**Background**

A landfill operator must find methane leaking through the cover of a closed site. Staff now walk it with a laser detector that reads gas along its beam, up to 30 m away. A small firm that builds field robots to order is to supply a methane-mapping patrol robot. It drives to a stop, sweeps the detector and a laser scanner over the ground on a pan-tilt head, and drives on.

**Goals**

- Drive at 0.9 m/s or more, and run 3 hours on a charge.
- Climb, turn on the spot and hold with power off on 10° slopes.
- Carry 25 kg of further instruments on deck.
- Clear 60 mm stones.
- Hold the level gas beam at least 0.9 m above ground.
- Pan ±140°, tilt 40° down and 25° up, at 50°/s.
- Place the beam within 100 mm at 30 m, and know its direction after a power cut.
- Sense obstacles on all sides and touch them softly.

**Constraints**

- One robot a year.
- At most 0.75 m wide when driving, 1.1 m long, 1.3 m high and 90 kg without the further instruments.
- 24 V supply.
- Two scanners, one on the nose and one on the head: each 155 × 156 × 185 mm, 4.5 kg, with M6 threads in back and sides.
- Detector: 1.4 kg, 137 mm across its face, two M5 threads 104 mm apart. Its control unit, 150 × 194 mm, rides on deck.
- Emergency stops in free reach at all four corners. A stop halts and holds every drive, leaves the computer on and needs a deliberate reset.
- Dry weather, dust and damp ground; always outside zones classed as explosive.
- Batteries and fuses reached without removing deck or head.
- The maker has a general machine, sheet-metal and electronics shop with printers, and regular suppliers for castings, mouldings, extrusions, gears, circuit boards and coatings.

## Design

**What a turn on the spot costs**

1. **Load case.** I plan for 76 kg plus 25 kg on deck: 101 kg, or 990 N. A 10° slope pulls 990 × sin 10° = 172 N. Turning asks more.

2. **Four fixed wheels, steered by driving the sides differently.** A steered axle can't turn on the spot. Tracks can, but they put many moving joints among stones. The wheels stand 400 mm apart lengthwise and 534 mm across. With friction of 0.8, a turn takes 990 N × 0.2 m × 0.8 / 0.534 m × 0.15 m = 44 N m a side. A wheelbase as long as the track would take 59, so I keep it short. Pneumatic tyres of 300 × 100 mm are the only springing.

3. **One gearmotor a side, with a belt to each wheel.** Four wheel motors would each have to be sized for the moment when the neighbouring wheel lifts. One shared motor sends its torque to whichever wheel grips.
   - Torque is 0.8 N m × 20 × 50/22 × 0.85 = 31 N m a side, and twice that at the driver's 26 A limit. I rate it at 30 and 60.
   - Speed is 3000 rpm / 45.5 = 66 rpm, or 1.04 m/s.
   - One belt may carry everything: 60 N m / 0.0637 m = 940 N. The gearhead is bought for 3 kN of radial load. The belt's own rating has to be checked. A chain would need oil in the dust.
   - Each motor reaches 212 mm inward from its mounting face, and the hull is 390 mm wide inside. They can't lie end to end, so one lies ahead of the middle and one behind. Both sit above the axles, so one jack screw under each tightens both its belts.

4. **Stub axles of 42CrMo4, 20 mm thick.** Two 6204 bearings sit 58 mm apart with the pulley between them. The inner one locates by its snap ring and the outer one floats. At the hub key's inner end, 248 N of wheel load and 198 N of side scrub bend the axle by 46 N m. Over 642 mm³ that is 71 MPa. If the neighbouring wheel lifts, it doubles to 142 MPa, or about 160 combined with 60 N m of drive torque. The keyway's notch about doubles the bending again, to 284 MPa; this steel, quenched and tempered, endures some 400.

**A low hull under a high head**

5. **A welded tub of 3 mm 5052 sheet.** A tube frame with skins would need a jig and more joints. Here the sides carry the wheels directly, helped by 4.8 mm doublers. Steel of the same gauge weighs 2.9 times as much.

6. **Two 12 V 28 Ah lead-acid batteries in the floor.** Lithium is lighter, but 16 kg down low steadies a tall robot. They hold 672 Wh. If 80% is usable at this rate, the robot has 180 W for 3 hours: 77 W for the steady 24 V loads and about 100 W for driving and the head.

7. **A separate upper shell of 1.9 mm sheet.** Two ribs under its roof support two rails, and these carry a 9.5 mm deck. The 74 mm between roof and deck takes most of the pan joint and the leads.

**Aiming a beam at 30 m**

8. **Detector above scanner.** Side by side they would tilt more easily, but the beam would run at about 0.89 m, just below the 0.9 m asked. Stacked, it runs at 1.12 m. Both sit on one frame, so their alignment is set once.

9. **The same servo joint for pan and tilt.** A worm drive with 0.2° of backlash would wander 105 mm at 30 m, which is the whole allowance. I use a 160:1 strain wave reducer with a cross-roller bearing, a frameless motor, a spring brake and a multi-turn absolute encoder.
   - The head is estimated at 8.3 kg, centred 195 mm above the tilt axis. Fully down on a 10° slope it asks 8.3 × 9.81 × 0.195 × sin 57° = 13.3 N m.
   - The motor gives 0.3 × 160 × 0.6 = 29 N m, rated at 24. The brake holds 0.4 × 160 = 64 N m.
   - 60°/s needs 1600 rpm of the motor's 2500.

10. **Leads.** The tilt joint's leads pass through the hollow pan shaft and a slip ring. The scanner and detector leads hang with slack on deck, which limits pan to ±159°.

**Stopping and seeing**

11. **Four stop buttons in series with a self-holding relay.** A stop drops the drive contactor, the head's motor supply and all the spring brakes. The computer and the head's encoders stay live, and nothing moves again until someone presses reset.

12. **Seventeen sonars, the nose scanner, a small corner scanner and foam bumpers.** The corner scanner's beam passes just over the front foam.

13. **Air and dust.** Two filtered fans blow in at the tail, and air leaves through slots in the hull's front panel. Made circuit boards are to be varnished, and lip seals guard the axles.

**Making one robot**

- Nothing repays a mould or die.
- Sheet parts and most plates are laser cut. Hull and shell are bent, TIG welded and powder coated.
- Bearing housings are milled from 6061, with both seats bored in one set-up.
- Axles, hubs, rotor shafts and the pan housing are turned; the tilt housing is milled. The journals of axles and rotor shafts are ground.
- The head frame is sawn from 20 mm slotted profile.
- Motors, reducers, brakes, bearings, belts and sensors are bought.

**Assembly and service**

1. Weld and coat the hull and shell; press in the nuts.
2. Build each axle unit on the bench with its belt looped on, then screw it into the hull.
3. Fit the motors, jack the belts tight and lock the bolts from outside.
4. Fit the electronics tray, then the shell, bumpers and wheels.
5. Fit the deck with its pan-tilt unit and front stop buttons, and join the single harness plug behind the tail door.
6. Build the head frame and mount it, add scanner and detector, and align the beam with the scanner.
7. Raise the batteries through the belly hatches.

**Check against the brief**

- **Speed:** met by calculation, 1.04 m/s against 0.9.
- **3 hours at 24 V:** to be tested.
- **Slope:** climbing met by calculation, 400 N rated against 172 N. The brakes hold 2 × 0.6 × 45.5 / 0.15 = 364 N. Turning on the slope is to be tested: one side needs 44 N m for the turn and 172 / 2 × 0.15 = 13 N m for the slope, 57 of 60 N m peak. That is far above the 30 rated, so heat needs a test too.
- **25 kg on deck:** included in the drive and axle sums; stability to be tested. The loaded mass centre is about 0.41 m up, so 10° shifts it 0.07 m against 0.20 m of half wheelbase. Room is short: the head swings as low as 120 mm above the deck, and instruments must stand clear of it; their places and fixings have to be laid out. A neck of 28 mm would leave only 40 mm, which can crush a hand. This one is 108 mm high and leaves the 100 mm a hand needs even over the 20 mm high serial adapter.
- **Stones:** met on firm ground, with 70 mm under the hatch screws less a few millimetres as the tyres flatten. Where the wheels sink in, the margin goes; if trials on the cover show that, larger tyres are needed.
- **Size:** met. Length is about 0.98 m of 1.1, and height 1.23 m of 1.3 at the top of the handle's swing. Width is 0.635 m of 0.75 with the head facing ahead. Panned sideways and fully down, the head reaches 0.38 m from the centre line, so it faces ahead for driving.
- **Mass:** 76.5 kg of 90 by estimate; to be weighed. The foam round the tyres and its supports come on top. With 5 kg more, turning on the slope takes 57 × 106 / 101 = 60 N m a side, all the drive has, so the belts need a ratio about 10% higher: 66 N m at 0.94 m/s.
- **Beam height:** met, 1.12 m against 0.9.
- **Pan and tilt:** ±159°, 47° down and 31° up, at 60°/s, against ±140°, 40°, 25° and 50°/s. Met. Fully down, the head passes the open laptop with about 25 mm between them. That gap can crush a hand, so the laptop runs with its lid shut during a sweep, and a lid switch must stop the head when it's open.
- **Aim:** to be tested, including flex of frame and tyres. Absolute encoders keep the direction through a power cut. There are no hard stops, so a control fault could wind up the head's leads: pan and tilt must get end stops.
- **Emergency stops:** function as asked, and free reach at all four corners. One stuck relay defeats it, so its performance level, at least c by ISO 13850, has to be worked out. The front two hang from brackets at the deck's front corners and face ahead, with nothing over them. On the roof they would have only 52 mm between them and the deck.
- **Obstacles:** sensors face all sides, but three of the five front sonars are blind behind the scanner's plate, and its edge shades the other two. The nose and corner scanners have to cover that sector, but only 0.38 and 0.26 m up; to see lower obstacles, the sonars must move ahead of the plate. Soft contact is only partly met: the foam is 446 mm wide, ahead and behind. Further out, and at the sides, an obstacle meets a tyre. Foam must also shield the tyres all round, in the 57 mm a side left by the width limit, above the 60 mm stones and below the corner scanner's beam; its supports and the access to the wheels have to be worked out.
- **Weather:** dust and damp are to be tested, since door, hatches and seams are unsealed and may need gaskets. Rain must be avoided.
- **Explosive zones:** brushed motors and contactor can spark. The robot must stay outside, as the brief says.
- **Sensors:** met; scanners and detector mount on their own threads, the control unit on hook-and-loop tape.
- **Service:** met for the batteries, through the belly. Fuses are reached through the tail door, but the main one lies 340 mm in, so changing it is to be tried, and failing that it must move nearer. To drop a battery, the robot must first stand on blocks about 70 mm higher than the support on which the battery comes down. At 76 kg it needs a jack and a stand that locks the wheels, and the 8 kg battery needs a support before its hatch is unscrewed. Stand and support are missing: how the robot gets onto the stand, and the room to undo the battery's leads, have to be worked out. A belt change is slow, since shell and tray come off.
- **One a year:** met, without special tooling.

**Open points**

None of these is in the model that follows, and all hold up release:
- Foam round the tyres.
- Battery stand and support.
- Higher belt ratio, front sonars' new place, lid switch and end stops.
- Places and fixings for the further instruments, and proof of the stop circuit's performance level.

design.py (build123d, millimetres) builds the pieces and their assembly, and ends with product, the parts list, where each made piece names the folder of its shop programs. Part 1 of 5:

FILE: design.py
"""A skid-steer robot that maps methane on landfills with a laser detector on a pan-tilt head."""
import math
from functools import cache

from build123d import *


# ---------------------------------------------------------------- stock and holes
THIN, SHEET, HEAVY, PLATE, THICK, STOUT, SLAB = 0.91, 1.9, 3.04, 4.76, 6.35, 7.94, 9.53
BEND_R = {THIN: 1, SHEET: 2, HEAVY: 4}
CLEAR = {2.5: 2.9, 3: 3.4, 4: 4.5, 5: 5.5, 6: 6.6, 8: 9}
PITCH = {2.5: 0.45, 3: 0.5, 4: 0.7, 5: 0.8, 6: 1, 8: 1.25, 16: 2}
CLINCH = {3: 4.2, 4: 5.4, 5: 6.4, 6: 8.7}  # holes for self-clinching nuts and standoffs
SUNK = {3: 6.72, 4: 8.96, 5: 11.2}  # heads of ISO 10642
PANEL_HOLE = 22.3  # IEC 60947-5-1, 22 mm devices
RIVET_HOLE = 4.1
SLIP_FIT, PIN_FIT = 0.02, 0.03  # H7 seats and pilots have so much play, dowel holes are so much under size
KEY_W, KEY_IN, KEY_OUT = 6, 3.5, 2.8  # DIN 6885 on a 20 mm shaft
SHAFT_D = 20  # axles
LOCK_NUT_D, LOCK_NUT_H, LOCK_PITCH = 32, 6, 1  # KM4


def grid(us, vs):
    return [(u, v) for u in us for v in vs]


def both(u):
    return (-u, u)


def polar(r, angle):
    return (r * math.cos(math.radians(angle)), r * math.sin(math.radians(angle)))


def circle_of(r, count, start=0):
    return [polar(r, start + 360 * k / count) for k in range(count)]


def around(centres, points):
    return [(u + a, v + b) for u, v in centres for a, b in points]


# ---------------------------------------------------------------- wheels and drives
AXLE_Y, TYRE_R, WHEEL_X, KNOB_ROWS = 200, 150, 267, 24
HULL_X, HULL_Y, FLOOR_Z, SEAM_Z, CHINE = 198, 310, 75, 281, 37
WALL_X = HULL_X - HEAVY
DOUBLER_X = WALL_X - PLATE
BEARING_D, BEARING_W = 47, 14  # 6204
BEARING_SEAT, BEARING_FLOAT = BEARING_D + SLIP_FIT, 1  # the outer bearing floats
SNAP_RING_D, SNAP_RING_T, SNAP_RING_Z = 52.7, 1.1, 3.6  # the inner one, a 6204-NR, locates the axle by its ISO 464 snap ring
SEAL_BORE, SEAL_D, SEAL_W, SPIGOT_D = 30, 40, 7, 54
INNER_X, BELT_GAP = 117, 44  # inner face of the bearing housings
OUTER_X = INNER_X + BEARING_W + BELT_GAP
HOUSING_L, HOUSING_HALF, BRIDGE_IN, BRIDGE_OUT, GAP_R = HULL_X - INNER_X, 33, 69, 81, 8.5
HOUSING_BOLTS = grid(both(25), both(25))
BELT_PITCH, BELT_W, BELT_BACK, AXLE_TEETH, MOTOR_TEETH = 8, 12, 2.5, 50, 22  # Poly Chain GT 8M
AXLE_PULLEY_R, MOTOR_PULLEY_R = (n * BELT_PITCH / 2 / math.pi - 0.8 for n in (AXLE_TEETH, MOTOR_TEETH))
PULLEY_L, PULLEY_BOSS, PULLEY_FACE, PULLEY_FLANGE_R, COLLAR_W = 41, 6, 14, 67, 3
PULLEY_X = OUTER_X - PULLEY_L
SHORT_BELT_X, LONG_BELT_X = PULLEY_X + PULLEY_BOSS + PULLEY_FACE / 2, OUTER_X - PULLEY_BOSS - PULLEY_FACE / 2
MOTOR_Y, MOTOR_Z, GEARHEAD_RATIO = 43.2, TYRE_R + 71.4, 20  # for belts of 640 and 800
MOTOR_SHAFT_D, MOTOR_NOSE_D, MOTOR_NOSE_L, MOTOR_NOTCH = 16, 45, 20, 34  # the nose carries the output bearing close to the belts
MOTOR_PULLEY_LOW, MOTOR_PULLEY_HIGH = MOTOR_NOSE_L + 1, LONG_BELT_X + PULLEY_FACE / 2 - INNER_X
MOTOR_SET_Z, MOTOR_SET_R = (SHORT_BELT_X + LONG_BELT_X) / 2 - INNER_X, 16
GEARHEAD_BOLTS = circle_of(28, 4, 45)
PILLARS, PILLAR_D, PILLAR_SPIGOT_D, PILLAR_SPIGOT_L = grid(both(46), [35]) + [(0, -58)], 15, 10, 9
PILLAR_L = DOUBLER_X - INNER_X - SLAB
PILLAR_PROFILE = [
    (CLEAR[6] / 2, -PILLAR_SPIGOT_L), (PILLAR_SPIGOT_D / 2, -PILLAR_SPIGOT_L, 0.5), (PILLAR_SPIGOT_D / 2, 0), (PILLAR_D / 2, 0, 0.3),
    (PILLAR_D / 2, PILLAR_L, 0.5), (CLEAR[6] / 2, PILLAR_L, 0.5)]
MOTOR_UP, MOTOR_DOWN, MOTOR_SLOT_W, SLOT_WASHER_T = 5, 7, 8, 2  # lifting a motor tightens both its belts; side play shares the pull
JACK, JACK_TIP = (INNER_X + SLAB / 2, MOTOR_Y), 111  # the screw that lifts it
RELEASE, RELEASE_HOLE = (-MOTOR_Y, 190), 10.3  # knob that lifts the other side's brake
HUB_X, HUB_L, HUB_FLANGE_D, HUB_FLANGE_T, HUB_PILOT_D, HUB_PILOT_L = OUTER_X + BEARING_W, 60, 76, 8, 40, 5
RIM_X, RIM_T, WHEEL_BOLTS = HUB_X + HUB_L - HUB_PILOT_L, 3, circle_of(30, 4, 45)
AXLE_X, AXLE_L, AXLE_THREAD, AXLE_THREAD_L, HUB_SEAT_D = 109, 166, 16, 28, 19.97
AXLE_COLLAR = INNER_X + BEARING_W - AXLE_X
AXLE_KEY_L = 32
AXLE_KEYS = (PULLEY_X + PULLEY_L / 2 - AXLE_X, HUB_X + HUB_L / 2 - AXLE_X)
AXLE_PROFILE = [
    (0, 0), (SHAFT_D / 2, 0, 0.8), (SHAFT_D / 2, AXLE_COLLAR), (13.5, AXLE_COLLAR, 0.3), (13.5, AXLE_COLLAR + COLLAR_W, 0.3),
    (SHAFT_D / 2, AXLE_COLLAR + COLLAR_W), (SHAFT_D / 2, HUB_X - AXLE_X), (HUB_SEAT_D / 2, HUB_X - AXLE_X + 1),
    (HUB_SEAT_D / 2, AXLE_L - AXLE_THREAD_L, 1), (AXLE_THREAD / 2, AXLE_L - AXLE_THREAD_L), (AXLE_THREAD / 2, AXLE_L, 1.4), (0, AXLE_L)]
AXLE_RELIEFS = [(7.5, 9.5, 18.4), (AXLE_L - AXLE_THREAD_L, AXLE_L - AXLE_THREAD_L + 4, 13.2)]  # from, to, diameter
HUB_PROFILE = [
    (SHAFT_D / 2, 0, 0.5), (SEAL_BORE / 2, 0, 0.6), (SEAL_BORE / 2, RIM_X - HUB_X - HUB_FLANGE_T, 2), (HUB_FLANGE_D / 2, RIM_X - HUB_X - HUB_FLANGE_T, 0.5),
    (HUB_FLANGE_D / 2, RIM_X - HUB_X, 0.5), (HUB_PILOT_D / 2, RIM_X - HUB_X), (HUB_PILOT_D / 2, HUB_L, 1), (SHAFT_D / 2, HUB_L, 0.5)]

# ---------------------------------------------------------------- hull
HULL_SECTION = [(-HULL_Y, SEAM_Z), (-HULL_Y, FLOOR_Z + CHINE), (CHINE - HULL_Y, FLOOR_Z), (HULL_Y - CHINE, FLOOR_Z), (HULL_Y, FLOOR_Z + CHINE), (HULL_Y, SEAM_Z)]
AXLES = grid(both(AXLE_Y), [TYRE_R])
ARM_Z, ARM_YS = 208, (252, 286)
ARM_BOLTS = grid([s * y for s in (-1, 1) for y in ARM_YS], [ARM_Z])
TRAY_BOLTS = grid(both(112), [265])
SHELL_BOLTS = grid(both(285) + both(150), [292])
DOUBLER_Y, DOUBLER_LOW, DOUBLER_TOP = 296, 114, 301
PANEL_LOW, PANEL_TOP, PANEL_BOLTS = 122, 257, grid(both(182), (161, 238))
CABLE_SLOT = (-153, 176, 15, 72)  # x, z, width, height
VENTS, VENT_W, VENT_H = grid(range(-60, 61, 10), [190]), 5, 44  # the fans blow in at the tail, and the air leaves here
BATTERY_W, BATTERY_L, BATTERY_H, BATTERY_Y = 175, 166, 125, 168
BATTERY_Z = FLOOR_Z + SHEET
HATCH_W, HATCH_L, HATCH_LAP, HATCH_BOLTS = 220, 176, 9, grid(both(119), (-75, 0, 75))  # each battery drops out through the belly
DRAINS, DRAIN_D = grid(both(99), both(78)), 5
STRAP_BOLTS, STRAP_W, STRAP_FOOT = grid(both(100.5), [0]), 30, 108
PAD_FREE, PAD_FITTED, SIDE_PAD_FREE, SIDE_PAD_FITTED = 8, 5.5, 2, 1.5  # foam in each strap takes up the scatter of the case
PLUS_POST, MINUS_POST, POST_H = (-60, -70), (60, -70), 6
SOCKET_Z, PLUG_ROOM = 262, 44

# ---------------------------------------------------------------- shell
SHELL_X, ROOF_X, SHOULDER_Z, ROOF_Z, BROW_Y = WALL_X + SHEET, 163, 352, 480, -175
NOSE_ANGLE = math.atan2(ROOF_Z - SHOULDER_Z, BROW_Y + HULL_Y)
NOSE_L = (ROOF_Z - SHOULDER_Z) / math.sin(NOSE_ANGLE)
LEAN = math.atan2(SHELL_X - ROOF_X, ROOF_Z - SHOULDER_Z)
LEAN_L = (ROOF_Z - SHOULDER_Z) / math.cos(LEAN)
SHELL_SECTION = [(HULL_Y, SEAM_Z), (HULL_Y, ROOF_Z), (BROW_Y, ROOF_Z), (-HULL_Y, SHOULDER_Z), (-HULL_Y, SEAM_Z)]
NOSE_RIM, NOSE_BOLTS = 16, grid(both(150), (10, NOSE_L - 10.5))
BAND_WINDOW, BAND_BOLTS = (0, 319.5, 332, 41), grid(both(175), (302, 334))
SONAR_HOLE = 38.4
FRONT_SONARS = grid((-132, -66, 0, 66, 132), [319.5])
SIDE_SONAR_Z = 325.5
SIDE_WINDOW, SIDE_BOLTS = (-227, SIDE_SONAR_Z, 108, 39), grid((-294, -160), (311, 340))
WINDOW_SONARS, FLANK_SONARS = grid((-253, -201), [SIDE_SONAR_Z]), grid((-70, 70, 230), [SIDE_SONAR_Z])
TAIL_SONARS = grid(both(154), [339])
STOPS, SHOULDER_STOP = [(141, 280)], (265, 90)  # the other rear one stands on the right shoulder, clear of the laptop; the front two hang from the deck
ROOF_SLOTS, SLOT_L, SLOT_W = [(-34, -105), (57, -151)], 66, 15
SLOT_LEADS, SLOT_LEAD_D = [(-20, 0, 20), both(12)], 4  # where each slot's membrane is pierced
DRIP_W, DRIP_Z = 11, 284.5
BOW_YS, BOW_DEEP, BOW_LOW, BOW_SNIPE = (-124, 70), 32, 395, 6  # two bows carry the rails across the roof
DOOR_X, DOOR_LOW, DOOR_TOP, DOOR_LAP, DOOR_BOLTS = 112, 298, 476, 12, grid(both(106), [430])
FANS, FAN_W, FAN_T, FAN_BOLTS = grid(both(57), [382]), 80, 25, grid(both(35.75), both(35.75))  # 80 mm fans
FILTER_T = 3
DISPLAY, MAIN_SWITCH = (17, 451, 150, 20), (-84, 450)
RESET = (0, 323)
HINGES, HINGE_RIVETS, HINGE_LEAF, HINGE_UP, HINGE_DOWN = grid(both(63), [295]), both(16), 2, 16, -7
TIES, TIE_BOLTS = grid(both(152), [SEAM_Z]), [(0, -8), (0, 8)]
RADIO, RADIO_BOLTS, RADIO_SOCKET = (205, 78), grid(both(30), [0]), 18

# ---------------------------------------------------------------- electronics, all
TRAY_Y, TRAY_DROP, STANDOFF_H, BOARD_T = 190, 26, 10, 1.6
BOARD_Z = SEAM_Z - SHEET + STANDOFF_H
TRAY_HOLES, TRAY_HOLE_D = [(-59, 40), (59, -40)], 34
BOARDS = {  # length, width, centres
    "Computer": (146, 102, [(0, -130)]),
    "Motor driver": (100, 80, [(-132, 82), (132, 82)]),
    "Power board": (120, 70, [(0, 99)]),
    "Sonar board": (70, 70, [(45, 205), (-45, 205)]),
    "Pan-tilt board": (130, 80, [(0, 120)])}
ON_TRAY, UNDER_ROOF = list(BOARDS)[:3], list(BOARDS)[3:]
BOARD_INSET = 4.5
SOCKETS = {  # middle of each connector
    "Motor driver": {"J1": (-30, 29), "J2": (12, 29), "J3": (-12, -32), "J4": (20, -33)},
    "Power board": {"J1": (-44, 27), "J11": (-29, 27), "J3": (-6, 28), "J9": (30, 28), "J10": (44, 28), "J12": (-24, 10), "J13": (-24, 1),
                    "J2": (-40, -27), "J4": (-19, -28), "J8": (-4, -28), "J6": (12, -28), "J7": (27, -28), "J5": (43, -28)},
    "Pan-tilt board": {"J1": (-16, 33), "J2": (16, 33), "J3": (-47, -33), "J5": (-28, -33), "J7": (-12, -33), "J4": (12, -33), "J6": (31, -33), "J8": (47, -33)}}
UNITS = {  # centre and its two screws
    "Harness socket": ((0, 171), grid(both(54), [0])),
    "Converter": ((-145, -30), grid([0], both(48))),
    "Contactor": ((0, -20), grid(both(29), [0])),
    "Main fuse": ((150, -30), grid([0], both(42))),
    "Earth bar": ((-130, 160), grid(both(38), [0])),
    "Fuse block": ((126, 160), grid(both(47), [0]))}
UNIT_FOOT = 3
HARNESS_W, HARNESS_HALF, HARNESS_Z, HARNESS_L = 92, 15, 42, 36  # one plug joins all that the shell carries to the tray


def board_holes(name):
    length, width, _ = BOARDS[name]
    return grid(both(length / 2 - BOARD_INSET), both(width / 2 - BOARD_INSET))


TRAY_STANDOFFS, ROOF_STANDOFFS = ([p for name in names for p in around(BOARDS[name][2], board_holes(name))] for names in (ON_TRAY, UNDER_ROOF))
UNIT_BOLTS = [p for centre, holes in UNITS.values() for p in around([centre], holes)]

# ---------------------------------------------------------------- bumpers and front sensors
FRONT_BUMPER, REAR_BUMPER = (510, 201), (375, 215)  # distance from the middle, height
FOAM_L, FOAM_R, TIE_R, TIE_XS, TIE_W = 446, 46, 40, (-172, -60, 60, 172), 4.8
TUBE_D, TUBE_WALL, TUBE_L, ARM_NECK, ARM_ROOT = 31.75, 3.2, 430, 24, 36
SPACER_L, FRONT_PLATE_X, FRONT_PLATE_TOP = 5, 124, 462
FRONT_PLATE_Y = HULL_Y + SHEET + SPACER_L
FRONT_PLATE_BOLTS = grid(both(50), [232]) + grid(both(83), [134])
FRONT_PLATE_SPARES = [(-96, 321), (89, 290), (108, 165)]
SCANNER_W, SCANNER_D, SCANNER_H, SCANNER_BOW = 155, 156, 185, 12
SCANNER_SOLE, WINDOW_TOP, MIRROR_Y, PLUG_STEP = 9, 110, -82, (45, 40)
SCANNER_BACK_BOLTS, SCANNER_SIDE_BOLTS, SCANNER_PAD = grid(both(50), (30, 125)), grid([-22], (40, 130)), 2.5
FRONT_SCANNER_TOP, SCANNER_FEET, ANTENNA_Y = 436, grid(both(65), [-122]), -386
SHELF_Y, SHELF_Z, SHELF_W, SHELF_BOLTS, SHELF_BOLT_Z = -436, 232, 52, both(15), 201  # the beam passes 12 over the foam
CORNER_X, CORNER_BOLTS = -172, [(-15, -20), (20, 20)]

# ---------------------------------------------------------------- rails and deck
RAIL_X, RAIL_FRONT, RAIL_END, RAIL_TOP, RAIL_LOW = 103, -172, 298, 554, 520
RAIL_ROOF_YS, RAIL_DECK_YS, RAIL_TRAY_YS, RAIL_TAP = (-155, 55, 280), (-155, -50, 55), (175, 280), 13
DECK_X, DECK_FRONT, DECK_END, DECK_Z = 250, -277, 95, RAIL_TOP + SLAB
SPARE_HOLES = [(-162, -250), (-132, -245), (-218, -195), (-218, -20), (218, 50), (-150, 60)]
SADDLES, SADDLE_BOLTS = [(33, -232), (-100, 30), (207, 25)], grid(both(9), [0])
PLY_T, PLY, PLY_BOLTS = 6, (207, -148, 162, 228), grid((-55, 25), both(70))
CASE, ADAPTERS, DECK_FOOT = (197, -143), [(86, -236, -22), (92, -28, -15)], (238, -264)
LAPTOP_X, LAPTOP_Y, LAPTOP_W, LAPTOP_D, LAPTOP_H = -31, 168, 258, 192, 224
COUPLING = (58, -165, -30)
INERTIAL, INERTIAL_BOLTS = (160, 50), [(-24, -24), (24, 24)]  # under the deck, far from motors and battery leads
STOP_BRACKETS, STOP_BRACKET_BOLTS = grid(both(204), [DECK_FRONT]), grid(both(15), [27])
STOP_BRACKET, STOP_DROP = (44, 40, 44), 24  # width, depth, height; the button's axis below the deck

# ---------------------------------------------------------------- servo joint of pan and of tilt, from the reducer's back toward its output
JOINT_RATIO, REDUCER_D, REDUCER_FLANGE, REDUCER_NOSE_D, REDUCER_L = 160, 70, 14, 56, 28  # flat strain wave unit, size 20
OUTPUT_D, OUTPUT_BORE, OUTPUT_Z, OUTPUT_TAP, OUTPUT_PILOT = 46, 24, 30, 9, 3
REDUCER_BOLTS, OUTPUT_BOLTS, WAVE_BOLTS, JOINT_TAP = circle_of(32, 8, 22.5), circle_of(17.5, 6), circle_of(15, 4, 45), 7.5
WAVE_Z, WAVE_T, WAVE_PILOT_D, ROTOR_FLANGE, JOINT_BORE = 6, 7, 15, 3, 11
FRONT_RACE, REAR_RACE = (20, 32, 7), (17, 26, 5)  # 6804 floats, 6803 locates
STATOR_D, STATOR_TOP, STATOR_L, ROTOR_D, ROTOR_BORE, ROTOR_TOP, ROTOR_L = 50, -9, 16, 30, 19, -11, 12  # frameless motor
FRONT_RACE_Z, SHIELD_D, SHIELD_TOP, BRAKE_TOP = -8, 64, -27, -33.5
BRAKE_D, ENCODER_TOP, ENCODER_FOOT, ENCODER_LOW, JOINT_NUT_H = 48, -43.5, -47.5, -51, 3
HUB_BORE, HUB_FLAT, DISC_BORE, DISC_TOP, ROTOR_END = 16, 7.3, 14, -47, -50.5
SHIELD_BOLTS, BRAKE_BOLTS, LEAD_R, LEAD_NOTCH = circle_of(28.5, 4, 45), circle_of(20.5, 3, 90), 21, 8
CUP_BORE, CUP_FLOOR, CUP_END, CUP_NOTCH, CUP_NOTCH_R = 49, -51.5, -55.5, 14, 21
GLUE_GAP = 0.04  # bonded seats
REAR_SHOULDER = BRAKE_TOP + REAR_RACE[2]
ROTOR_SHAFT_PROFILE = [
    (JOINT_BORE / 2, WAVE_Z + 2, 0.4), ((WAVE_PILOT_D - SLIP_FIT) / 2, WAVE_Z + 2, 0.4), ((WAVE_PILOT_D - SLIP_FIT) / 2, WAVE_Z), (18.5, WAVE_Z, 0.3),
    (18.5, WAVE_Z - ROTOR_FLANGE, 0.3), (11.5, WAVE_Z - ROTOR_FLANGE), (11.5, FRONT_RACE_Z + FRONT_RACE[2]), (FRONT_RACE[0] / 2, FRONT_RACE_Z + FRONT_RACE[2]),
    (FRONT_RACE[0] / 2, ROTOR_TOP, 0.2), ((ROTOR_BORE - GLUE_GAP) / 2, ROTOR_TOP), ((ROTOR_BORE - GLUE_GAP) / 2, REAR_SHOULDER, 0.2), (REAR_RACE[0] / 2, REAR_SHOULDER),
    (REAR_RACE[0] / 2, BRAKE_TOP + 0.3, 0.3), (HUB_BORE / 2, BRAKE_TOP + 0.3), (HUB_BORE / 2, DISC_TOP, 0.6), ((DISC_BORE - GLUE_GAP) / 2, DISC_TOP),
    ((DISC_BORE - GLUE_GAP) / 2, ROTOR_END, 0.3), (JOINT_BORE / 2, ROTOR_END, 0.4)]
SHIELD_R = (SHIELD_D - SLIP_FIT) / 2
SHIELD_PROFILE = [
    (11.75, SHIELD_TOP), (SHIELD_R, SHIELD_TOP, 0.5), (SHIELD_R, BRAKE_TOP, 0.5), ((REAR_RACE[1] + SLIP_FIT) / 2, BRAKE_TOP, 0.3),
    ((REAR_RACE[1] + SLIP_FIT) / 2, REAR_SHOULDER), (11.75, REAR_SHOULDER)]
CUP_PROFILE = [(0, CUP_FLOOR), (CUP_BORE / 2, CUP_FLOOR), (CUP_BORE / 2, BRAKE_TOP, 0.3), (SHIELD_R, BRAKE_TOP, 0.5), (SHIELD_R, CUP_END, 0.5)]


def joint_bores(mouth, end):
    """The seats of reducer, front bearing, stator and shield, from one end of a housing to the other."""
    reducer, race, stator, shield = (REDUCER_D + SLIP_FIT) / 2, (FRONT_RACE[1] + SLIP_FIT) / 2, (STATOR_D + GLUE_GAP) / 2, (SHIELD_D + SLIP_FIT) / 2
    return [(reducer + 0.5, mouth), (reducer, mouth - 0.5), (reducer, 0), (race + 0.5, 0), (race, -0.5), (race, STATOR_TOP), (stator, STATOR_TOP),
            (stator, SHIELD_TOP + 0.5), (stator + 0.5, SHIELD_TOP), (shield, SHIELD_TOP), (shield, end + 0.5), (shield + 0.5, end)]


# ---------------------------------------------------------------- pan-tilt unit, from the crossing of its axes
PAN_Y, TILT_RISE = -25, 165.5  # leaves room for a hand between head and deck
TILT_Z = DECK_Z + TILT_RISE
PAN_RANGE, TILT_UP, TILT_DOWN = 159, 31, 47
BLOCK_X, BLOCK_Y, BLOCK_LOW, BLOCK_TOP = 42.5, 38, -55, 50
BLOCK_EDGE = 5  # clears the head plate
SOLE_TOP, SOLE_BOLTS, SOLE_TAP, SOLE_DOWELS, DOWEL_D = BLOCK_LOW + THICK, grid(both(37.5), both(32)), 11, grid([0], both(30)), 3
SOLE_WAY_D, HEADS_ROOM, LEAD_ROOM, LEAD_ROOM_TOP = 10, (46, 6), (-16, 0, 44, 18, 5), -28
BLOCK_POCKETS = [((-26, 0, 16, 30, 5), 12)]  # the plugs of brake and encoder are reached behind the cover
COVER_BOLTS, COVER_TAP = grid(both(39.75), both(22)), 7
YOKE_R, YOKE_TOP, YOKE_X, YOKE_BOLTS, YOKE_TAP = 32, 61, 44.5, (-24, 0, 24), 11
YOKE_OUT, TILT_JOINT_X = YOKE_X + STOUT, YOKE_X - OUTPUT_Z
TRUNNION_TOP = -TILT_JOINT_X - YOKE_X - 0.4
TRUNNION_END = TRUNNION_TOP - FRONT_RACE[2]
TRUNNION_PROFILE = [(11.5, CUP_END), (11.5, TRUNNION_TOP), (FRONT_RACE[0] / 2, TRUNNION_TOP), (FRONT_RACE[0] / 2, TRUNNION_END, 0.5), (0, TRUNNION_END)]
PAN_MOUTH, PAN_END, PAN_RIM_D, PAN_WAIST, PAN_BODY_D = 17.5, -62, 88, -10, 72  # the pan joint hangs under the deck
PAN_JOINT_Z, PAN_BOLTS, PAN_TAP, PAN_DRAIN = RAIL_TOP - PAN_MOUTH, circle_of(39.5, 6), 8, (REDUCER_FLANGE + 1, 3)
PAN_HOUSING_PROFILE = [(PAN_BODY_D / 2, PAN_END, 1), (PAN_BODY_D / 2, PAN_WAIST), (PAN_RIM_D / 2, PAN_WAIST, 1), (PAN_RIM_D / 2, PAN_MOUTH, 0.5)]
PAN_ROOF_HOLE = PAN_BODY_D + 4
CONDUIT_D, CONDUIT_WALL, SLIP_RING_D, SLIP_RING_L, SLIP_RING_Z, NECK_SPIGOT_D = 9.525, 0.7, 22, 26, 5.5, 26
NECK_D, NECK_Z = 56, PAN_JOINT_Z + OUTPUT_Z
NECK_H, CONDUIT_L = TILT_Z + BLOCK_LOW - NECK_Z, OUTPUT_Z + SLIP_RING_Z - 2 - CUP_END
NECK_TOP, PILOT_R = NECK_H + 4, OUTPUT_BORE / 2 - SLIP_FIT
NECK_PROFILE = [
    (JOINT_BORE / 2, -OUTPUT_PILOT, 0.5), (PILOT_R, -OUTPUT_PILOT, 0.5), (PILOT_R, 0), (NECK_D / 2, 0, 0.4), (NECK_D / 2, NECK_H, 0.4), (NECK_SPIGOT_D / 2 - SLIP_FIT, NECK_H),
    (NECK_SPIGOT_D / 2 - SLIP_FIT, NECK_TOP, 0.5), ((SLIP_RING_D + GLUE_GAP) / 2, NECK_TOP, 0.4), ((SLIP_RING_D + GLUE_GAP) / 2, SLIP_RING_Z), (JOINT_BORE / 2, SLIP_RING_Z)]
CAP_D, CAP_L, CAP_BORE, CAP_BORE_D, CAP_GROOVE = 65, 17.5, 7, 9.5, (12.5, 13.8, 63)
CAP_PROFILE = [(0, -STOUT - OUTPUT_PILOT), (PILOT_R, -STOUT - OUTPUT_PILOT, 0.5), (PILOT_R, 0), (CAP_D / 2, 0, 0.5), (CAP_D / 2, CAP_L, 1), (0, CAP_L)]
BOX_W, BOX_L, BOX_ROOM, BOX_ROOM_R, BOX_FLOOR, BOX_BOLTS, BOX_HOLE, BOX_HOLE_D = 66, 38, 52, 7, 4, grid(both(17), [-17]) + [(0, 21.5)], 14, 12
LID_BOLTS, LID_TAP, GLAND = grid([0], both(29.5)) + grid(both(29.5), [-16]), 7, (5, 10)

# ---------------------------------------------------------------- head, from the crossing of the axes
PROFILE, PROFILE_BORE, PROFILE_SLOT, PROFILE_LIP, PROFILE_TAP, END_TAP = 20, 4.2, 6, 1.8, 12, 6  # 20 x 20, slot 6
FRAME_X, FRAME_Y, UPRIGHT_L = 70, 82, 196
HEAD_Z = YOKE_TOP + THICK
FRAME_Z = HEAD_Z + UPRIGHT_L + PROFILE / 2
UPRIGHT_Y, CROSS_YS, LOW_CROSS_Z = FRAME_Y - PROFILE / 2, (-70, 50), HEAD_Z + PROFILE
CROSS_L, CHEEK_X = 2 * FRAME_X - PROFILE, FRAME_X + PROFILE / 2
CROSSES = [*grid(CROSS_YS, [FRAME_Z]), (UPRIGHT_Y, LOW_CROSS_Z)]
TOP_SCANNER = (61, 73)  # its back, its sole
CHEEK_BOLTS = around([TOP_SCANNER], SCANNER_SIDE_BOLTS)
CRADLE_X, CRADLE_L, CRADLE_Z, FACE_W = 52, 144, FRAME_Z + PROFILE, 130
ANGLE_W, ANGLE_T, ANGLE_HOLE, END_CAP_T = 21, 4.5, 12, 3
CHIN_Y, CHIN_Z = CROSS_YS[0] + ANGLE_HOLE, CRADLE_Z + PROFILE / 2
DETECTOR_Z, DETECTOR_R, LENS_R, BEZEL = 387, 68.5, 53, 17
DETECTOR_SCREWS = circle_of(59.5, 8, 22.5)
CHIN_X, CHIN_DROP = 59, DETECTOR_Z - CHIN_Z

# ---------------------------------------------------------------- working faces, each looking outward
NOSE_BAND = Plane((0, -HULL_Y, 0), (1, 0, 0), (0, -1, 0))
TAIL = Plane((0, HULL_Y, 0), (-1, 0, 0), (0, 1, 0))
BELLY = Plane((0, 0, FLOOR_Z), (1, 0, 0), (0, 0, -1))
ROOF = Plane.XY.offset(ROOF_Z)
NOSE = Plane((0, -HULL_Y, SHOULDER_Z), (1, 0, 0), (0, -math.sin(NOSE_ANGLE), math.cos(NOSE_ANGLE)))
FLANK = Plane.YZ.offset(SHELL_X)
SHOULDER = Plane((SHELL_X, 0, SHOULDER_Z), (0, 1, 0), (math.cos(LEAN), 0, math.sin(LEAN)))
CUT = Mode.SUBTRACT


# ---------------------------------------------------------------- features that many pieces share
def block(xs, ys, zs, mode=Mode.ADD):
    with Locations((min(xs), min(ys), min(zs))):
        Box(abs(xs[1] - xs[0]), abs(ys[1] - ys[0]), abs(zs[1] - zs[0]), align=(Align.MIN,) * 3, mode=mode)


def boss(d, low, high, points=((0, 0),), plane=Plane.XY, mode=Mode.ADD):
    with Locations(*[plane.location * Pos(u, v, (low + high) / 2) for u, v in points]):
        Cylinder(d / 2, high - low, mode=mode)


def drill(plane, points, d, depth):
    boss(d, -depth, 0, points, plane, CUT)


def blind(plane, points, d, depth, core, deeper):
    """A thread or reamed seat, with its drilled hole and the drill's point below it."""
    drill(plane, points, d, depth)
    drill(plane, points, core, depth + deeper)
    with Locations(*[plane.location * Pos(u, v, -depth - deeper) * Rot(180, 0, 0) for u, v in points]):
        Cone(core / 2, 0, 0.3 * core, align=(Align.CENTER, Align.CENTER, Align.MIN), mode=CUT)


def tapped(plane, points, d, depth):
    blind(plane, points, d, depth, d - PITCH[d], 3 * PITCH[d])


def countersunk(plane, points, d, depth):
    with Locations(*[plane.location * Pos(u, v) for u, v in points]):
        CounterSinkHole(CLEAR[d] / 2, SUNK[d] / 2, depth, 90)


def circles(points, d, mode=CUT):
    with Locations(*points):
        Circle(d / 2, mode=mode)


def window(u, v, width, height, r=2, mode=CUT):
    with Locations((u, v)):
        RectangleRounded(width, height, r, mode=mode)


def pad(plane, u, v, width, height, r, amount, mode=Mode.ADD):
    with BuildSketch(plane) as face:
        window(u, v, width, height, r, Mode.ADD)
    extrude(face.sketch, amount, dir=plane.z_dir, mode=mode)


def shape(points, plane=Plane.XY):
    """A polygon; a third number rounds that corner."""
    flat = [p[:2] for p in points]
    turning = sum(a[0] * b[1] - a[1] * b[0] for a, b in zip(flat, flat[1:] + flat[:1]))
    with BuildSketch(plane) as face:
        Polygon(*(flat if turning > 0 else flat[::-1]), align=None)
        for u, v, r in (p for p in points if len(p) > 2):
            fillet(face.vertices().sort_by_distance((u, v, 0))[0], r)
    return face.sketch


def chamfered(points):
    """The corners of a turned profile; a third number breaks that corner."""
    out = []
    for before, here, after in zip(points[-1:] + points, points, points[1:] + points[:1]):
        for other in (before, after) if len(here) > 2 else (None,):
            share = here[2] / math.dist(here[:2], other[:2]) if other else 0
            out.append(tuple(a + (b - a) * share for a, b in zip(here[:2], other or here)))
    return out


def turned(points, mode=Mode.ADD, arc=360):
    revolve(shape(chamfered(points), Plane.XZ), Axis.Z, arc, mode=mode)


def tube(bore, d, low, high, edge=0.0, mode=Mode.ADD):
    corner = (edge,) if edge else ()
    turned([(bore / 2, low, *corner), (d / 2, low, *corner), (d / 2, high, *corner), (bore / 2, high, *corner)], mode)


def bent(points, t, plane):
    """The section of a bent sheet, whose metal lies to the left of the points."""
    ways = [(Vector(b) - Vector(a)).normalized() for a, b in zip(points, points[1:])]
    near, far = [], []
    for point, a, b in zip(points, ways[:1] + ways, ways + ways[-1:]):
        across = Vector(point) + Vector(-a.Y - b.Y, a.X + b.X) * (t / (1 + a.dot(b)))
        turn = a.cross(b).Z
        radii = [(BEND_R[t] + t,), (BEND_R[t],)][::1 if turn > 0 else -1] if abs(turn) > 1e-6 else [(), ()]
        near.append((*point, *radii[0]))
        far.append((across.X, across.Y, *radii[1]))
    return shape(near + far[::-1], plane)


def keyseat(centre, length):
    """In a 20 mm shaft along z, on its -y side."""
    with BuildSketch(Plane.XZ.offset(SHAFT_D / 2 - KEY_IN)) as seat:
        with Locations((0, centre)):
            SlotOverall(length, KEY_W, rotation=90)
    extrude(seat.sketch, KEY_IN + 1, mode=CUT)


def keyway(low, high):
    block(both(KEY_W / 2), (0, -SHAFT_D / 2 - KEY_OUT), (low, high), CUT)


def motor_slots(y, z):
    with Locations(*around([(y, z + (MOTOR_UP - MOTOR_DOWN) / 2)], PILLARS)):
        SlotCenterToCenter(MOTOR_UP + MOTOR_DOWN, MOTOR_SLOT_W, rotation=90, mode=CUT)


def mirrored(half):
    return half + [(-p[0], *p[1:]) for p in half[::-1]]


# ================================================================ made pieces: hull
JACKS = [(way * JACK[0], way * JACK[1]) for way in (1, -1)]


@cache
def make_hull_pan():
    with BuildPart() as pan:
        extrude(bent(HULL_SECTION, HEAVY, Plane.YZ), WALL_X, both=True)
        drill(NOSE_BAND, PANEL_BOLTS, CLINCH[5], HEAVY)
        drill(NOSE_BAND, FRONT_PLATE_BOLTS, CLINCH[6], HEAVY)
        pad(NOSE_BAND, *CABLE_SLOT, 4, -HEAVY, CUT)
        pad(NOSE_BAND, 0, 183, 250, 66, 10, -HEAVY, CUT)  # behind the vents
        for y in both(BATTERY_Y):
            pad(BELLY, 0, y, HATCH_W, HATCH_L, 3, -HEAVY, CUT)
        drill(BELLY, around(grid([0], both(BATTERY_Y)), HATCH_BOLTS), CLINCH[5], HEAVY)
        drill(Plane.XY.offset(FLOOR_Z + HEAVY), JACKS, CLINCH[6], HEAVY)
        drill(TAIL, [(0, SOCKET_Z)], PANEL_HOLE, HEAVY)
        drill(TAIL, around(TIES, TIE_BOLTS[:1]), CLINCH[4], HEAVY)
    return pan.part


@cache
def make_hull_side():
    with BuildPart() as side:
        with BuildSketch():
            add(shape([HULL_SECTION[0], *[(*p, BEND_R[HEAVY] + HEAVY) for p in HULL_SECTION[1:-1]], HULL_SECTION[-1]]))
            circles(AXLES, SPIGOT_D + 0.4)
            circles(around(AXLES, HOUSING_BOLTS) + ARM_BOLTS, CLEAR[6])
            circles(TRAY_BOLTS, CLEAR[4])
            circles([RELEASE], RELEASE_HOLE)
            motor_slots(MOTOR_Y, MOTOR_Z)
        extrude(amount=HEAVY)
    return side.part


@cache
def make_doubler():  # spreads the axle loads and laps the seam
    arch = AXLE_Y - 42
    with BuildPart() as doubler:
        with BuildSketch():
            half = [(arch, 250, 25), (arch, DOUBLER_LOW, 5), (AXLE_Y + 42, DOUBLER_LOW, 8), (DOUBLER_Y, 185, 8), (DOUBLER_Y, DOUBLER_TOP, 5)]
            tongue = [(60, 250, 5), (60, MOTOR_Z + 12, 10), (14, MOTOR_Z - 78, 8)]
            add(shape(mirrored(half) + [(MOTOR_Y - y, z, r) for y, z, r in tongue] + [(MOTOR_Y + y, z, r) for y, z, r in tongue[::-1]]))
            motor_slots(MOTOR_Y, MOTOR_Z)
            window(MOTOR_Y, MOTOR_Z + 14, 56, 70, 20)
            for y in both(AXLE_Y + 10):
                window(y, 240, 64, 76, 12)
            circles(AXLES, SPIGOT_D + 0.4)
            circles(around(AXLES, HOUSING_BOLTS), CLEAR[6])
            circles(ARM_BOLTS, CLINCH[6])
            circles(TRAY_BOLTS, CLEAR[4])
            circles(SHELL_BOLTS, CLINCH[4])
        extrude(amount=PLATE)
    return doubler.part


@cache
def make_front_panel():
    with BuildPart() as panel:
        with BuildSketch():
            window(0, (PANEL_LOW + PANEL_TOP) / 2, 2 * HULL_X - 2, PANEL_TOP - PANEL_LOW, 3, Mode.ADD)
            circles(PANEL_BOLTS, CLEAR[5])
            circles(FRONT_PLATE_BOLTS, CLEAR[6])
            window(*CABLE_SLOT, 4)
            with Locations(*VENTS):
                SlotOverall(VENT_H, VENT_W, rotation=90, mode=CUT)
        extrude(amount=SHEET)
    return panel.part


@cache
def make_battery_hatch():
    with BuildPart() as hatch:
        with BuildSketch():
            RectangleRounded(2 * (HATCH_BOLTS[-1][0] + HATCH_LAP), HATCH_L + 2 * HATCH_LAP, 8)
            circles(HATCH_BOLTS + STRAP_BOLTS, CLEAR[5])
            circles(DRAINS, DRAIN_D)
        extrude(amount=SHEET)
    return hatch.part


@cache
def make_battery_tray():
    half = BATTERY_L / 2 + 2 + SHEET
    with BuildPart() as tray:
        extrude(bent([(-half, 22), (-half, 0), (half, 0), (half, 22)], SHEET, Plane.YZ), BATTERY_W / 2, both=True)
        pad(Plane.XY, 0, 0, 2 * STRAP_FOOT, STRAP_W, 3, SHEET)
        pad(Plane.XY, 0, 0, 125, 120, 15, SHEET, CUT)
        drill(Plane.XY.offset(SHEET), STRAP_BOLTS, CLEAR[5], SHEET)
    return tray.part


@cache
def make_battery_strap():
    leg, top = BATTERY_W / 2 + SIDE_PAD_FITTED, BATTERY_H + PAD_FITTED
    with BuildPart() as strap:
        extrude(bent([(-STRAP_FOOT, 0), (-leg, 0), (-leg, top), (leg, top), (leg, 0), (STRAP_FOOT, 0)], SHEET, Plane.XZ), STRAP_W / 2, both=True)
        drill(Plane.XY.offset(SHEET), STRAP_BOLTS, CLINCH[5], SHEET)
    return strap.part


@cache
def make_electronics_tray():
    with BuildPart() as tray:
        extrude(bent([(DOUBLER_X, -TRAY_DROP), (DOUBLER_X, 0), (-DOUBLER_X, 0), (-DOUBLER_X, -TRAY_DROP)], SHEET, Plane.XZ), TRAY_Y, both=True)
        drill(Plane.YZ.offset(DOUBLER_X), [(y, z - SEAM_Z) for y, z in TRAY_BOLTS], CLINCH[4], 2 * DOUBLER_X)
        for x, y in grid(both(DOUBLER_X), [y for y, _ in SHELL_BOLTS[2:]]):  # passes the shell's middle nuts
            pad(Plane.XY, x, y, 20, 16, 3, -TRAY_DROP, CUT)
        pad(Plane.YZ.offset(DOUBLER_X), 0, -TRAY_DROP, 200, 29, 3, -2 * DOUBLER_X, CUT)  # clears the motors' pillars
        for x in both(130):
            pad(Plane.XY, x, -132, 80, 76, 10, -SHEET, CUT)
        drill(Plane.XY, TRAY_STANDOFFS, CLINCH[3], SHEET)
        drill(Plane.XY, UNIT_BOLTS, CLINCH[4], SHEET)
        drill(Plane.XY, TRAY_HOLES, TRAY_HOLE_D, SHEET)
        for length, width, centres in map(BOARDS.get, ON_TRAY):
            for x, y in centres:  # air rises under each board
                pad(Plane.XY, x, y, length - 30, width - 30, 8, -SHEET, CUT)
    return tray.part


# ================================================================ made pieces: wheel drives
HOUSING_PLAN = [(-HOUSING_HALF, -HOUSING_HALF, 4), (BRIDGE_OUT, -HOUSING_HALF, 4), (BRIDGE_OUT, HOUSING_HALF, 4), (-HOUSING_HALF, HOUSING_HALF, 4)]
HOUSING_GAP = [(-HOUSING_HALF - 20, BEARING_W), (BRIDGE_IN, BEARING_W, GAP_R), (BRIDGE_IN, BEARING_W + BELT_GAP, GAP_R), (-HOUSING_HALF - 20, BEARING_W + BELT_GAP)]
HOUSING_FACE, HOUSING_SHOULDER, SNAP_RECESS_D = DOUBLER_X - INNER_X, 2 * BEARING_W + BELT_GAP + BEARING_FLOAT, 55


@cache
def make_bearing_housing():  # both 6204 seats in line
    with BuildPart() as housing:
        extrude(shape(HOUSING_PLAN), HOUSING_FACE)
        boss(SPIGOT_D, HOUSING_FACE, HOUSING_L)
        turned([(0, 0), (SNAP_RECESS_D / 2, 0), (SNAP_RECESS_D / 2, SNAP_RING_Z), (BEARING_SEAT / 2 + 0.4, SNAP_RING_Z), (BEARING_SEAT / 2, SNAP_RING_Z + 0.4),
                (BEARING_SEAT / 2, HOUSING_SHOULDER), (SEAL_D / 2, HOUSING_SHOULDER), (SEAL_D / 2, HOUSING_L - 0.4), (SEAL_D / 2 + 0.4, HOUSING_L), (0, HOUSING_L)], CUT)
        extrude(shape(HOUSING_GAP, Plane.XZ), HOUSING_HALF, both=True, mode=CUT)
        drill(Plane.XY.offset(HOUSING_FACE), HOUSING_BOLTS, 6, HOUSING_FACE)
    return housing.part


@cache
def make_axle():  # M20 x 1 inside, M16 outside
    with BuildPart() as axle:
        turned(AXLE_PROFILE)
        for low, high, d in AXLE_RELIEFS:
            tube(d, 24, low, high, mode=CUT)
        for centre in AXLE_KEYS:
            keyseat(centre, AXLE_KEY_L)
    return axle.part


@cache
def make_wheel_hub():  # the lip seal runs on its boss
    with BuildPart() as hub:
        turned(HUB_PROFILE)
        keyway(0, HUB_L)
        drill(Plane.XY.offset(RIM_X - HUB_X), WHEEL_BOLTS, 8, HUB_FLANGE_T)
    return hub.part


@cache
def make_drive_plate():  # retains the inner bearings, and shares the pull of the belts with the hull's side
    end, rise, tower = AXLE_Y + HOUSING_HALF + 2, MOTOR_Z - TYRE_R, 58
    horn = [(tower, 35, 12), (tower, rise + 51, 6), (MOTOR_NOTCH, rise + 51, 3), (MOTOR_NOTCH, rise - MOTOR_NOTCH - MOTOR_DOWN, 30)]
    with BuildPart() as plate:
        with BuildSketch():
            add(shape([(-end, -35, 6), (end, -35, 6), (end, 35, 6), *[(MOTOR_Y + y, z, r) for y, z, r in mirrored(horn)], (-end, 35, 6)]))
            circles(grid(both(AXLE_Y), [0]), BEARING_D - 6)
            circles(around(grid(both(AXLE_Y), [0]), HOUSING_BOLTS), CLEAR[6])
            motor_slots(MOTOR_Y, rise)
            window(-95, 0, 120, 36, 16)
            window(132, 0, 50, 36, 16)
        extrude(amount=PLATE)
    return plate.part


@cache
def make_motor_plate():  # its tail stands on the jack screw
    with BuildPart() as plate:
        with BuildSketch():
            add(shape(mirrored([(56, 45, 8), (56, 20, 8), (11, -62, 10), (7, JACK_TIP - MOTOR_Z, 2)])))
            Circle(MOTOR_NOSE_D / 2 + 0.15, mode=CUT)
            circles(GEARHEAD_BOLTS, CLEAR[5])
        extrude(amount=SLAB)
        drill(Plane.XY.offset(SLAB), PILLARS, PILLAR_SPIGOT_D - PIN_FIT, SLAB)
    return plate.part


@cache
def make_motor_pillar():  # props the motor plate against the hull's side, beyond both belts
    with BuildPart() as pillar:
        turned(PILLAR_PROFILE)
    return pillar.part


@cache
def make_clamp_plate():  # the three bolts draw it against the drive plate from outside the hull
    with BuildPart() as plate:
        with BuildSketch():
            add(shape(mirrored([(MOTOR_NOTCH, -MOTOR_NOTCH, 33), (MOTOR_NOTCH, 46, 3), (57, 46, 8), (57, 8, 10), (13, -69, 8)])))
            circles(PILLARS, CLINCH[6])
        extrude(amount=PLATE)
    return plate.part


# ================================================================ made pieces: shell
def inside_width(z):
    """Half the width between the leaning sides at that height."""
    return SHELL_X - (z - SHOULDER_Z) * math.tan(LEAN) - SHEET / math.cos(LEAN)


def nose_outline(low, high, inset, *r):
    right = [(inside_width(SHOULDER_Z + s * math.sin(NOSE_ANGLE)) - inset, s, *r) for s in (low, high)]
    return right + [(-p[0], *p[1:]) for p in right[::-1]]


@cache
def make_shell():
    knee, heel = 3, ROOF_Z - 5  # where the flats begin beside the bends
    roof, band = inside_width(ROOF_Z), inside_width(SHOULDER_Z + knee * math.sin(NOSE_ANGLE))
    with BuildPart() as shell:
        extrude(bent(SHELL_SECTION, SHEET, Plane.YZ), roof, both=True)
        past_knee = (knee * math.cos(NOSE_ANGLE) - HULL_Y, SHOULDER_Z + knee * math.sin(NOSE_ANGLE))
        extrude(bent([past_knee, *SHELL_SECTION[3:]], SHEET, Plane.YZ), band, both=True)
        extrude(shape(nose_outline(knee, NOSE_L - knee, 0), NOSE), -SHEET)
        tail = [(WALL_X, SEAM_Z), (WALL_X, SHOULDER_Z - 1), (inside_width(heel), heel)]
        extrude(shape(tail + [(-x, z) for x, z in tail[::-1]], TAIL), -SHEET)
        extrude(shape(nose_outline(NOSE_RIM, NOSE_L - NOSE_RIM - 2, 11, 2), NOSE), -SHEET, mode=CUT)
        drill(NOSE, NOSE_BOLTS, CLEAR[4], SHEET)
        pad(NOSE_BAND, *BAND_WINDOW, 2, -SHEET, CUT)
        drill(NOSE_BAND, BAND_BOLTS, CLEAR[4], SHEET)
        drill(ROOF, STOPS, PANEL_HOLE, SHEET)
        drill(ROOF, [(0, PAN_Y)], PAN_ROOF_HOLE, SHEET)
        drill(ROOF, ROOF_STANDOFFS, CLINCH[3], SHEET)
        drill(ROOF, grid(both(RAIL_X), RAIL_ROOF_YS), CLEAR[5], SHEET)
        for x, y in ROOF_SLOTS:
            pad(ROOF, x, y, SLOT_L, SLOT_W, 7, -SHEET, CUT)
        pad(TAIL, 0, (DOOR_LOW + DOOR_TOP) / 2 - 1.5, 2 * (DOOR_X - DOOR_LAP), DOOR_TOP - DOOR_LOW - 15, 4, -SHEET, CUT)
        drill(TAIL, TAIL_SONARS, SONAR_HOLE, SHEET)
        drill(TAIL, DOOR_BOLTS + around(TIES, TIE_BOLTS[1:]), CLINCH[4], SHEET)
        drill(TAIL, around(HINGES, grid(HINGE_RIVETS, [HINGE_DOWN])), RIVET_HOLE, SHEET)
    return shell.part


def shell_side(radio):
    with BuildPart() as side:
        extrude(bent([(SHELL_X, SEAM_Z), (SHELL_X, SHOULDER_Z), (SHELL_X - 3 * math.tan(LEAN), SHOULDER_Z + 3)], SHEET, Plane.XZ), HULL_Y, both=True)
        foot, r = 3 / math.cos(LEAN), BEND_R[SHEET] + SHEET
        extrude(shape([(3 / math.tan(NOSE_ANGLE) - HULL_Y, foot), (HULL_Y, foot), (HULL_Y, LEAN_L, r), (BROW_Y, LEAN_L, r)], SHOULDER), -SHEET)
        pad(FLANK, *SIDE_WINDOW, 2, -SHEET, CUT)
        drill(FLANK, SIDE_BOLTS + SHELL_BOLTS, CLEAR[4], SHEET)
        drill(FLANK, FLANK_SONARS, SONAR_HOLE, SHEET)
        if radio:
            drill(SHOULDER, around([RADIO], RADIO_BOLTS), CLEAR[4], SHEET)
            drill(SHOULDER, [RADIO], RADIO_SOCKET + 1, SHEET)
        else:
            drill(SHOULDER, [SHOULDER_STOP], PANEL_HOLE, SHEET)
            mirror(about=Plane.YZ, mode=Mode.REPLACE)
    return side.part


@cache
def make_left_shell_side():
    return shell_side(True)


@cache
def make_right_shell_side():
    return shell_side(False)


@cache
def make_roof_bow():  # its corners clear the seams of the shell
    top = ROOF_Z - SHEET
    with BuildPart() as bow:
        with BuildSketch():
            half = [(inside_width(top) - BOW_SNIPE, top), (inside_width(top - BOW_SNIPE), top - BOW_SNIPE), (inside_width(BOW_LOW), BOW_LOW),
                    (inside_width(BOW_LOW) - 10, BOW_LOW, 4), (inside_width(top - BOW_DEEP) - 22, top - BOW_DEEP, 15)]
            add(shape(half + [(-p[0], *p[1:]) for p in half[::-1]]))
        extrude(amount=HEAVY)
    return bow.part


@cache
def make_drip_strip():  # laps the seam across the nose
    with BuildPart() as strip:
        with BuildSketch():
            window(0, DRIP_Z, 2 * WALL_X, DRIP_W, 1, Mode.ADD)
        extrude(amount=THIN)
    return strip.part


@cache
def make_nose_panel():
    with BuildPart() as panel:
        with BuildSketch():
            add(shape(nose_outline(3.5, NOSE_L - 4, 4, 3)))
            circles(NOSE_BOLTS, CLINCH[4])
        extrude(amount=SHEET)
    return panel.part


@cache
def make_front_sonar_panel():
    with BuildPart() as panel:
        with BuildSketch():
            window(0, BAND_WINDOW[1], 368, 54, 3, Mode.ADD)
            circles(BAND_BOLTS, CLINCH[4])
            circles(FRONT_SONARS, SONAR_HOLE)
        extrude(amount=SHEET)
    return panel.part


@cache
def make_side_sonar_panel():
    with BuildPart() as panel:
        with BuildSketch():
            window(*SIDE_WINDOW[:2], 150, 47, 3, Mode.ADD)
            circles(SIDE_BOLTS, CLINCH[4])
            circles(WINDOW_SONARS, SONAR_HOLE)
        extrude(amount=SHEET)
    return panel.part


@cache
def make_tail_door():
    with BuildPart() as door:
        with BuildSketch():
            window(0, (DOOR_LOW + DOOR_TOP) / 2, 2 * DOOR_X, DOOR_TOP - DOOR_LOW, 5, Mode.ADD)
            circles(FANS, FAN_W - 4)
            circles(around(FANS, FAN_BOLTS) + DOOR_BOLTS, CLEAR[4])
            circles([MAIN_SWITCH, RESET], PANEL_HOLE)
            circles(around(HINGES, grid(HINGE_RIVETS, [HINGE_UP])), RIVET_HOLE)
            window(*DISPLAY, 1)
        extrude(amount=SHEET)
    return door.part


@cache
def make_tail_tie():
    with BuildPart() as tie:
        with BuildSketch():
            RectangleRounded(52, 28, 3)
            circles(TIE_BOLTS, CLEAR[4])
        extrude(amount=SHEET)
    return tie.part

# ================================================================ made pieces: bumpers and front mounts
@cache
def make_bumper_tube():
    with BuildPart() as core:
        tube(TUBE_D - 2 * TUBE_WALL, TUBE_D, -TUBE_L / 2, TUBE_L / 2)
    return core.part


SHELF_HOLES = [(FRONT_BUMPER[0] + SHELF_Y + y, SHELF_BOLT_Z - FRONT_BUMPER[1]) for y in SHELF_BOLTS]


def arm_bolts(reach, height):
    return [(reach - y, ARM_Z - height) for y in ARM_YS]


def bumper_arm(reach, height, holes=()):
    """From the tube's axis, along x toward the hull."""
    rise, root, neck = ARM_Z - height, reach - ARM_YS[0] + 12, FOAM_R + 6
    with BuildPart() as arm:
        with BuildSketch():
            add(shape([(0, -ARM_NECK / 2), (neck, -ARM_NECK / 2), (root - 56, rise - ARM_ROOT / 2), (root, rise - ARM_ROOT / 2, 6),
                       (root, rise + ARM_ROOT / 2, 6), (root - 56, rise + ARM_ROOT / 2), (neck, ARM_NECK / 2), (0, ARM_NECK / 2)]))
            Circle(TUBE_D / 2, mode=CUT)
        extrude(amount=STOUT)
        drill(Plane.XY.offset(STOUT), arm_bolts(reach, height), CLEAR[6], STOUT)
        if holes:
            drill(Plane.XY.offset(STOUT), holes, CLEAR[4], STOUT)
    return arm.part


@cache
def make_front_bumper_arm():
    return bumper_arm(*FRONT_BUMPER, SHELF_HOLES)


@cache
def make_rear_bumper_arm():
    return bumper_arm(*REAR_BUMPER)


@cache
def make_front_plate():
    with BuildPart() as plate:
        with BuildSketch():
            add(shape([(FRONT_PLATE_X, FRONT_PLATE_TOP, 3), (-FRONT_PLATE_X, FRONT_PLATE_TOP, 3), (-FRONT_PLATE_X, 256, 3), (-92, 256, 3), (-92, PANEL_LOW, 3),
                       (-74, PANEL_LOW, 3), (-74, 214, 3), (74, 214, 3), (74, PANEL_LOW, 3), (FRONT_PLATE_X, PANEL_LOW, 3)]))
            circles(FRONT_PLATE_BOLTS + [(x, FRONT_SCANNER_TOP - z) for x, z in SCANNER_BACK_BOLTS], CLEAR[6])
            circles(FRONT_PLATE_SPARES, CLEAR[4])
            window(0, 345, 72, 140, 15)  # behind the scanner
        extrude(amount=PLATE)
    return plate.part


@cache
def make_corner_shelf():
    with BuildPart() as shelf:
        extrude(bent([(SHELF_W + 2, 0), (0, 0), (0, SHELF_BOLT_Z - SHELF_Z - 9)], SHEET, Plane.XZ), SHELF_W / 2, both=True)
        drill(Plane.YZ.offset(SHEET), grid(SHELF_BOLTS, [SHELF_BOLT_Z - SHELF_Z]), CLINCH[4], SHEET)
        drill(Plane.XY, around([(CORNER_X + HULL_X, 0)], CORNER_BOLTS), CLEAR[3], SHEET)
    return shelf.part


# ================================================================ made pieces: deck
RAIL_TAPS = [(Plane((0, 0, SLAB / 2), (1, 0, 0), (0, -1, 0)), RAIL_ROOF_YS), (Plane((0, RAIL_TOP - ROOF_Z, SLAB / 2), (1, 0, 0), (0, 1, 0)), RAIL_DECK_YS),
             (Plane((0, RAIL_LOW - ROOF_Z, SLAB / 2), (1, 0, 0), (0, 1, 0)), RAIL_TRAY_YS)]


@cache
def make_rail():
    high, low = RAIL_TOP - ROOF_Z, RAIL_LOW - ROOF_Z
    with BuildPart() as rail:
        with BuildSketch():
            add(shape([(RAIL_FRONT, 0), (RAIL_END, 0), (RAIL_END, low, 8), (115, low, 10), (80, high, 10), (RAIL_FRONT, high)]))
            for a, b in zip(RAIL_DECK_YS, RAIL_DECK_YS[1:]):
                window((a + b) / 2, high / 2, b - a - 24, high - 24, 10)
            for y in (118, 227):
                window(y, low / 2, 82, low - 20, 9)
        extrude(amount=SLAB)
        for plane, ys in RAIL_TAPS:
            tapped(plane, grid(ys, [0]), 5, RAIL_TAP)
    return rail.part


DECK_TAPS = (around([INERTIAL], [(-x, y) for x, y in INERTIAL_BOLTS]) + around([PLY[:2]], PLY_BOLTS) + around(SADDLES, SADDLE_BOLTS)
             + around(STOP_BRACKETS, STOP_BRACKET_BOLTS))


@cache
def make_deck():
    with BuildPart() as deck:
        with BuildSketch():
            window(0, (DECK_FRONT + DECK_END) / 2, 2 * DECK_X, DECK_END - DECK_FRONT, 3, Mode.ADD)
            circles(SPARE_HOLES, 11)
            circles([(0, PAN_Y)], REDUCER_NOSE_D + 0.3)
            window(PLY[0] - 21, PLY[1], 96, 112, 15)  # under the side board
        extrude(amount=-SLAB)
        drill(Plane.XY, around([(0, PAN_Y)], SOLE_BOLTS), SOLE_WAY_D, SLAB)  # the sole's screws go in through these
        countersunk(Plane.XY, around([(0, PAN_Y)], PAN_BOLTS), 4, SLAB)
        drill(Plane.XY, DECK_TAPS, 4, SLAB)
        countersunk(Plane.XY, grid(both(RAIL_X), RAIL_DECK_YS), 5, SLAB)
    return deck.part


@cache
def make_side_board():
    with BuildPart() as board:
        block(both(PLY[2] / 2), both(PLY[3] / 2), (-PLY_T, 0))
        countersunk(Plane.XY, PLY_BOLTS, 4, PLY_T)
    return board.part


@cache
def make_laptop_tray():
    with BuildPart() as tray:
        with BuildSketch():
            window(0, sum(RAIL_TRAY_YS) / 2, 2 * RAIL_X + 22, 150, 8, Mode.ADD)
            window(0, sum(RAIL_TRAY_YS) / 2, 140, 80, 15)
        extrude(amount=-PLATE)
        countersunk(Plane.XY, grid(both(RAIL_X), RAIL_TRAY_YS), 5, PLATE)
    return tray.part


@cache
def make_stop_bracket():  # holds a front stop button ahead of the deck's edge
    width, depth, height = STOP_BRACKET
    with BuildPart() as bracket:
        extrude(bent([(depth, 0), (0, 0), (0, -height)], HEAVY, Plane.YZ), width / 2, both=True)
        drill(Plane.XZ, [(0, -STOP_DROP)], PANEL_HOLE, HEAVY)
        drill(Plane.XY, STOP_BRACKET_BOLTS, CLEAR[4], HEAVY)
    return bracket.part


def circuit_board(name):
    with BuildPart() as board:
        with BuildSketch():
            Rectangle(*BOARDS[name][:2])
            circles(board_holes(name), 3.2)
        extrude(amount=BOARD_T)
    return board.part


@cache
def make_motor_driver():
    return circuit_board("Motor driver")


@cache
def make_power_board():
    return circuit_board("Power board")


@cache
def make_pan_tilt_board():
    return circuit_board("Pan-tilt board")


# ================================================================ made pieces: pan-tilt unit
BLOCK_FRONT, BLOCK_SOLE = Plane.XZ.offset(BLOCK_Y), Plane((0, 0, SOLE_TOP), (1, 0, 0), (0, 0, -1))
TILT_JOINT, SHIELD_SEAT = Plane.YZ.offset(TILT_JOINT_X), Plane((0, 0, SHIELD_TOP), (1, 0, 0), (0, 0, -1))
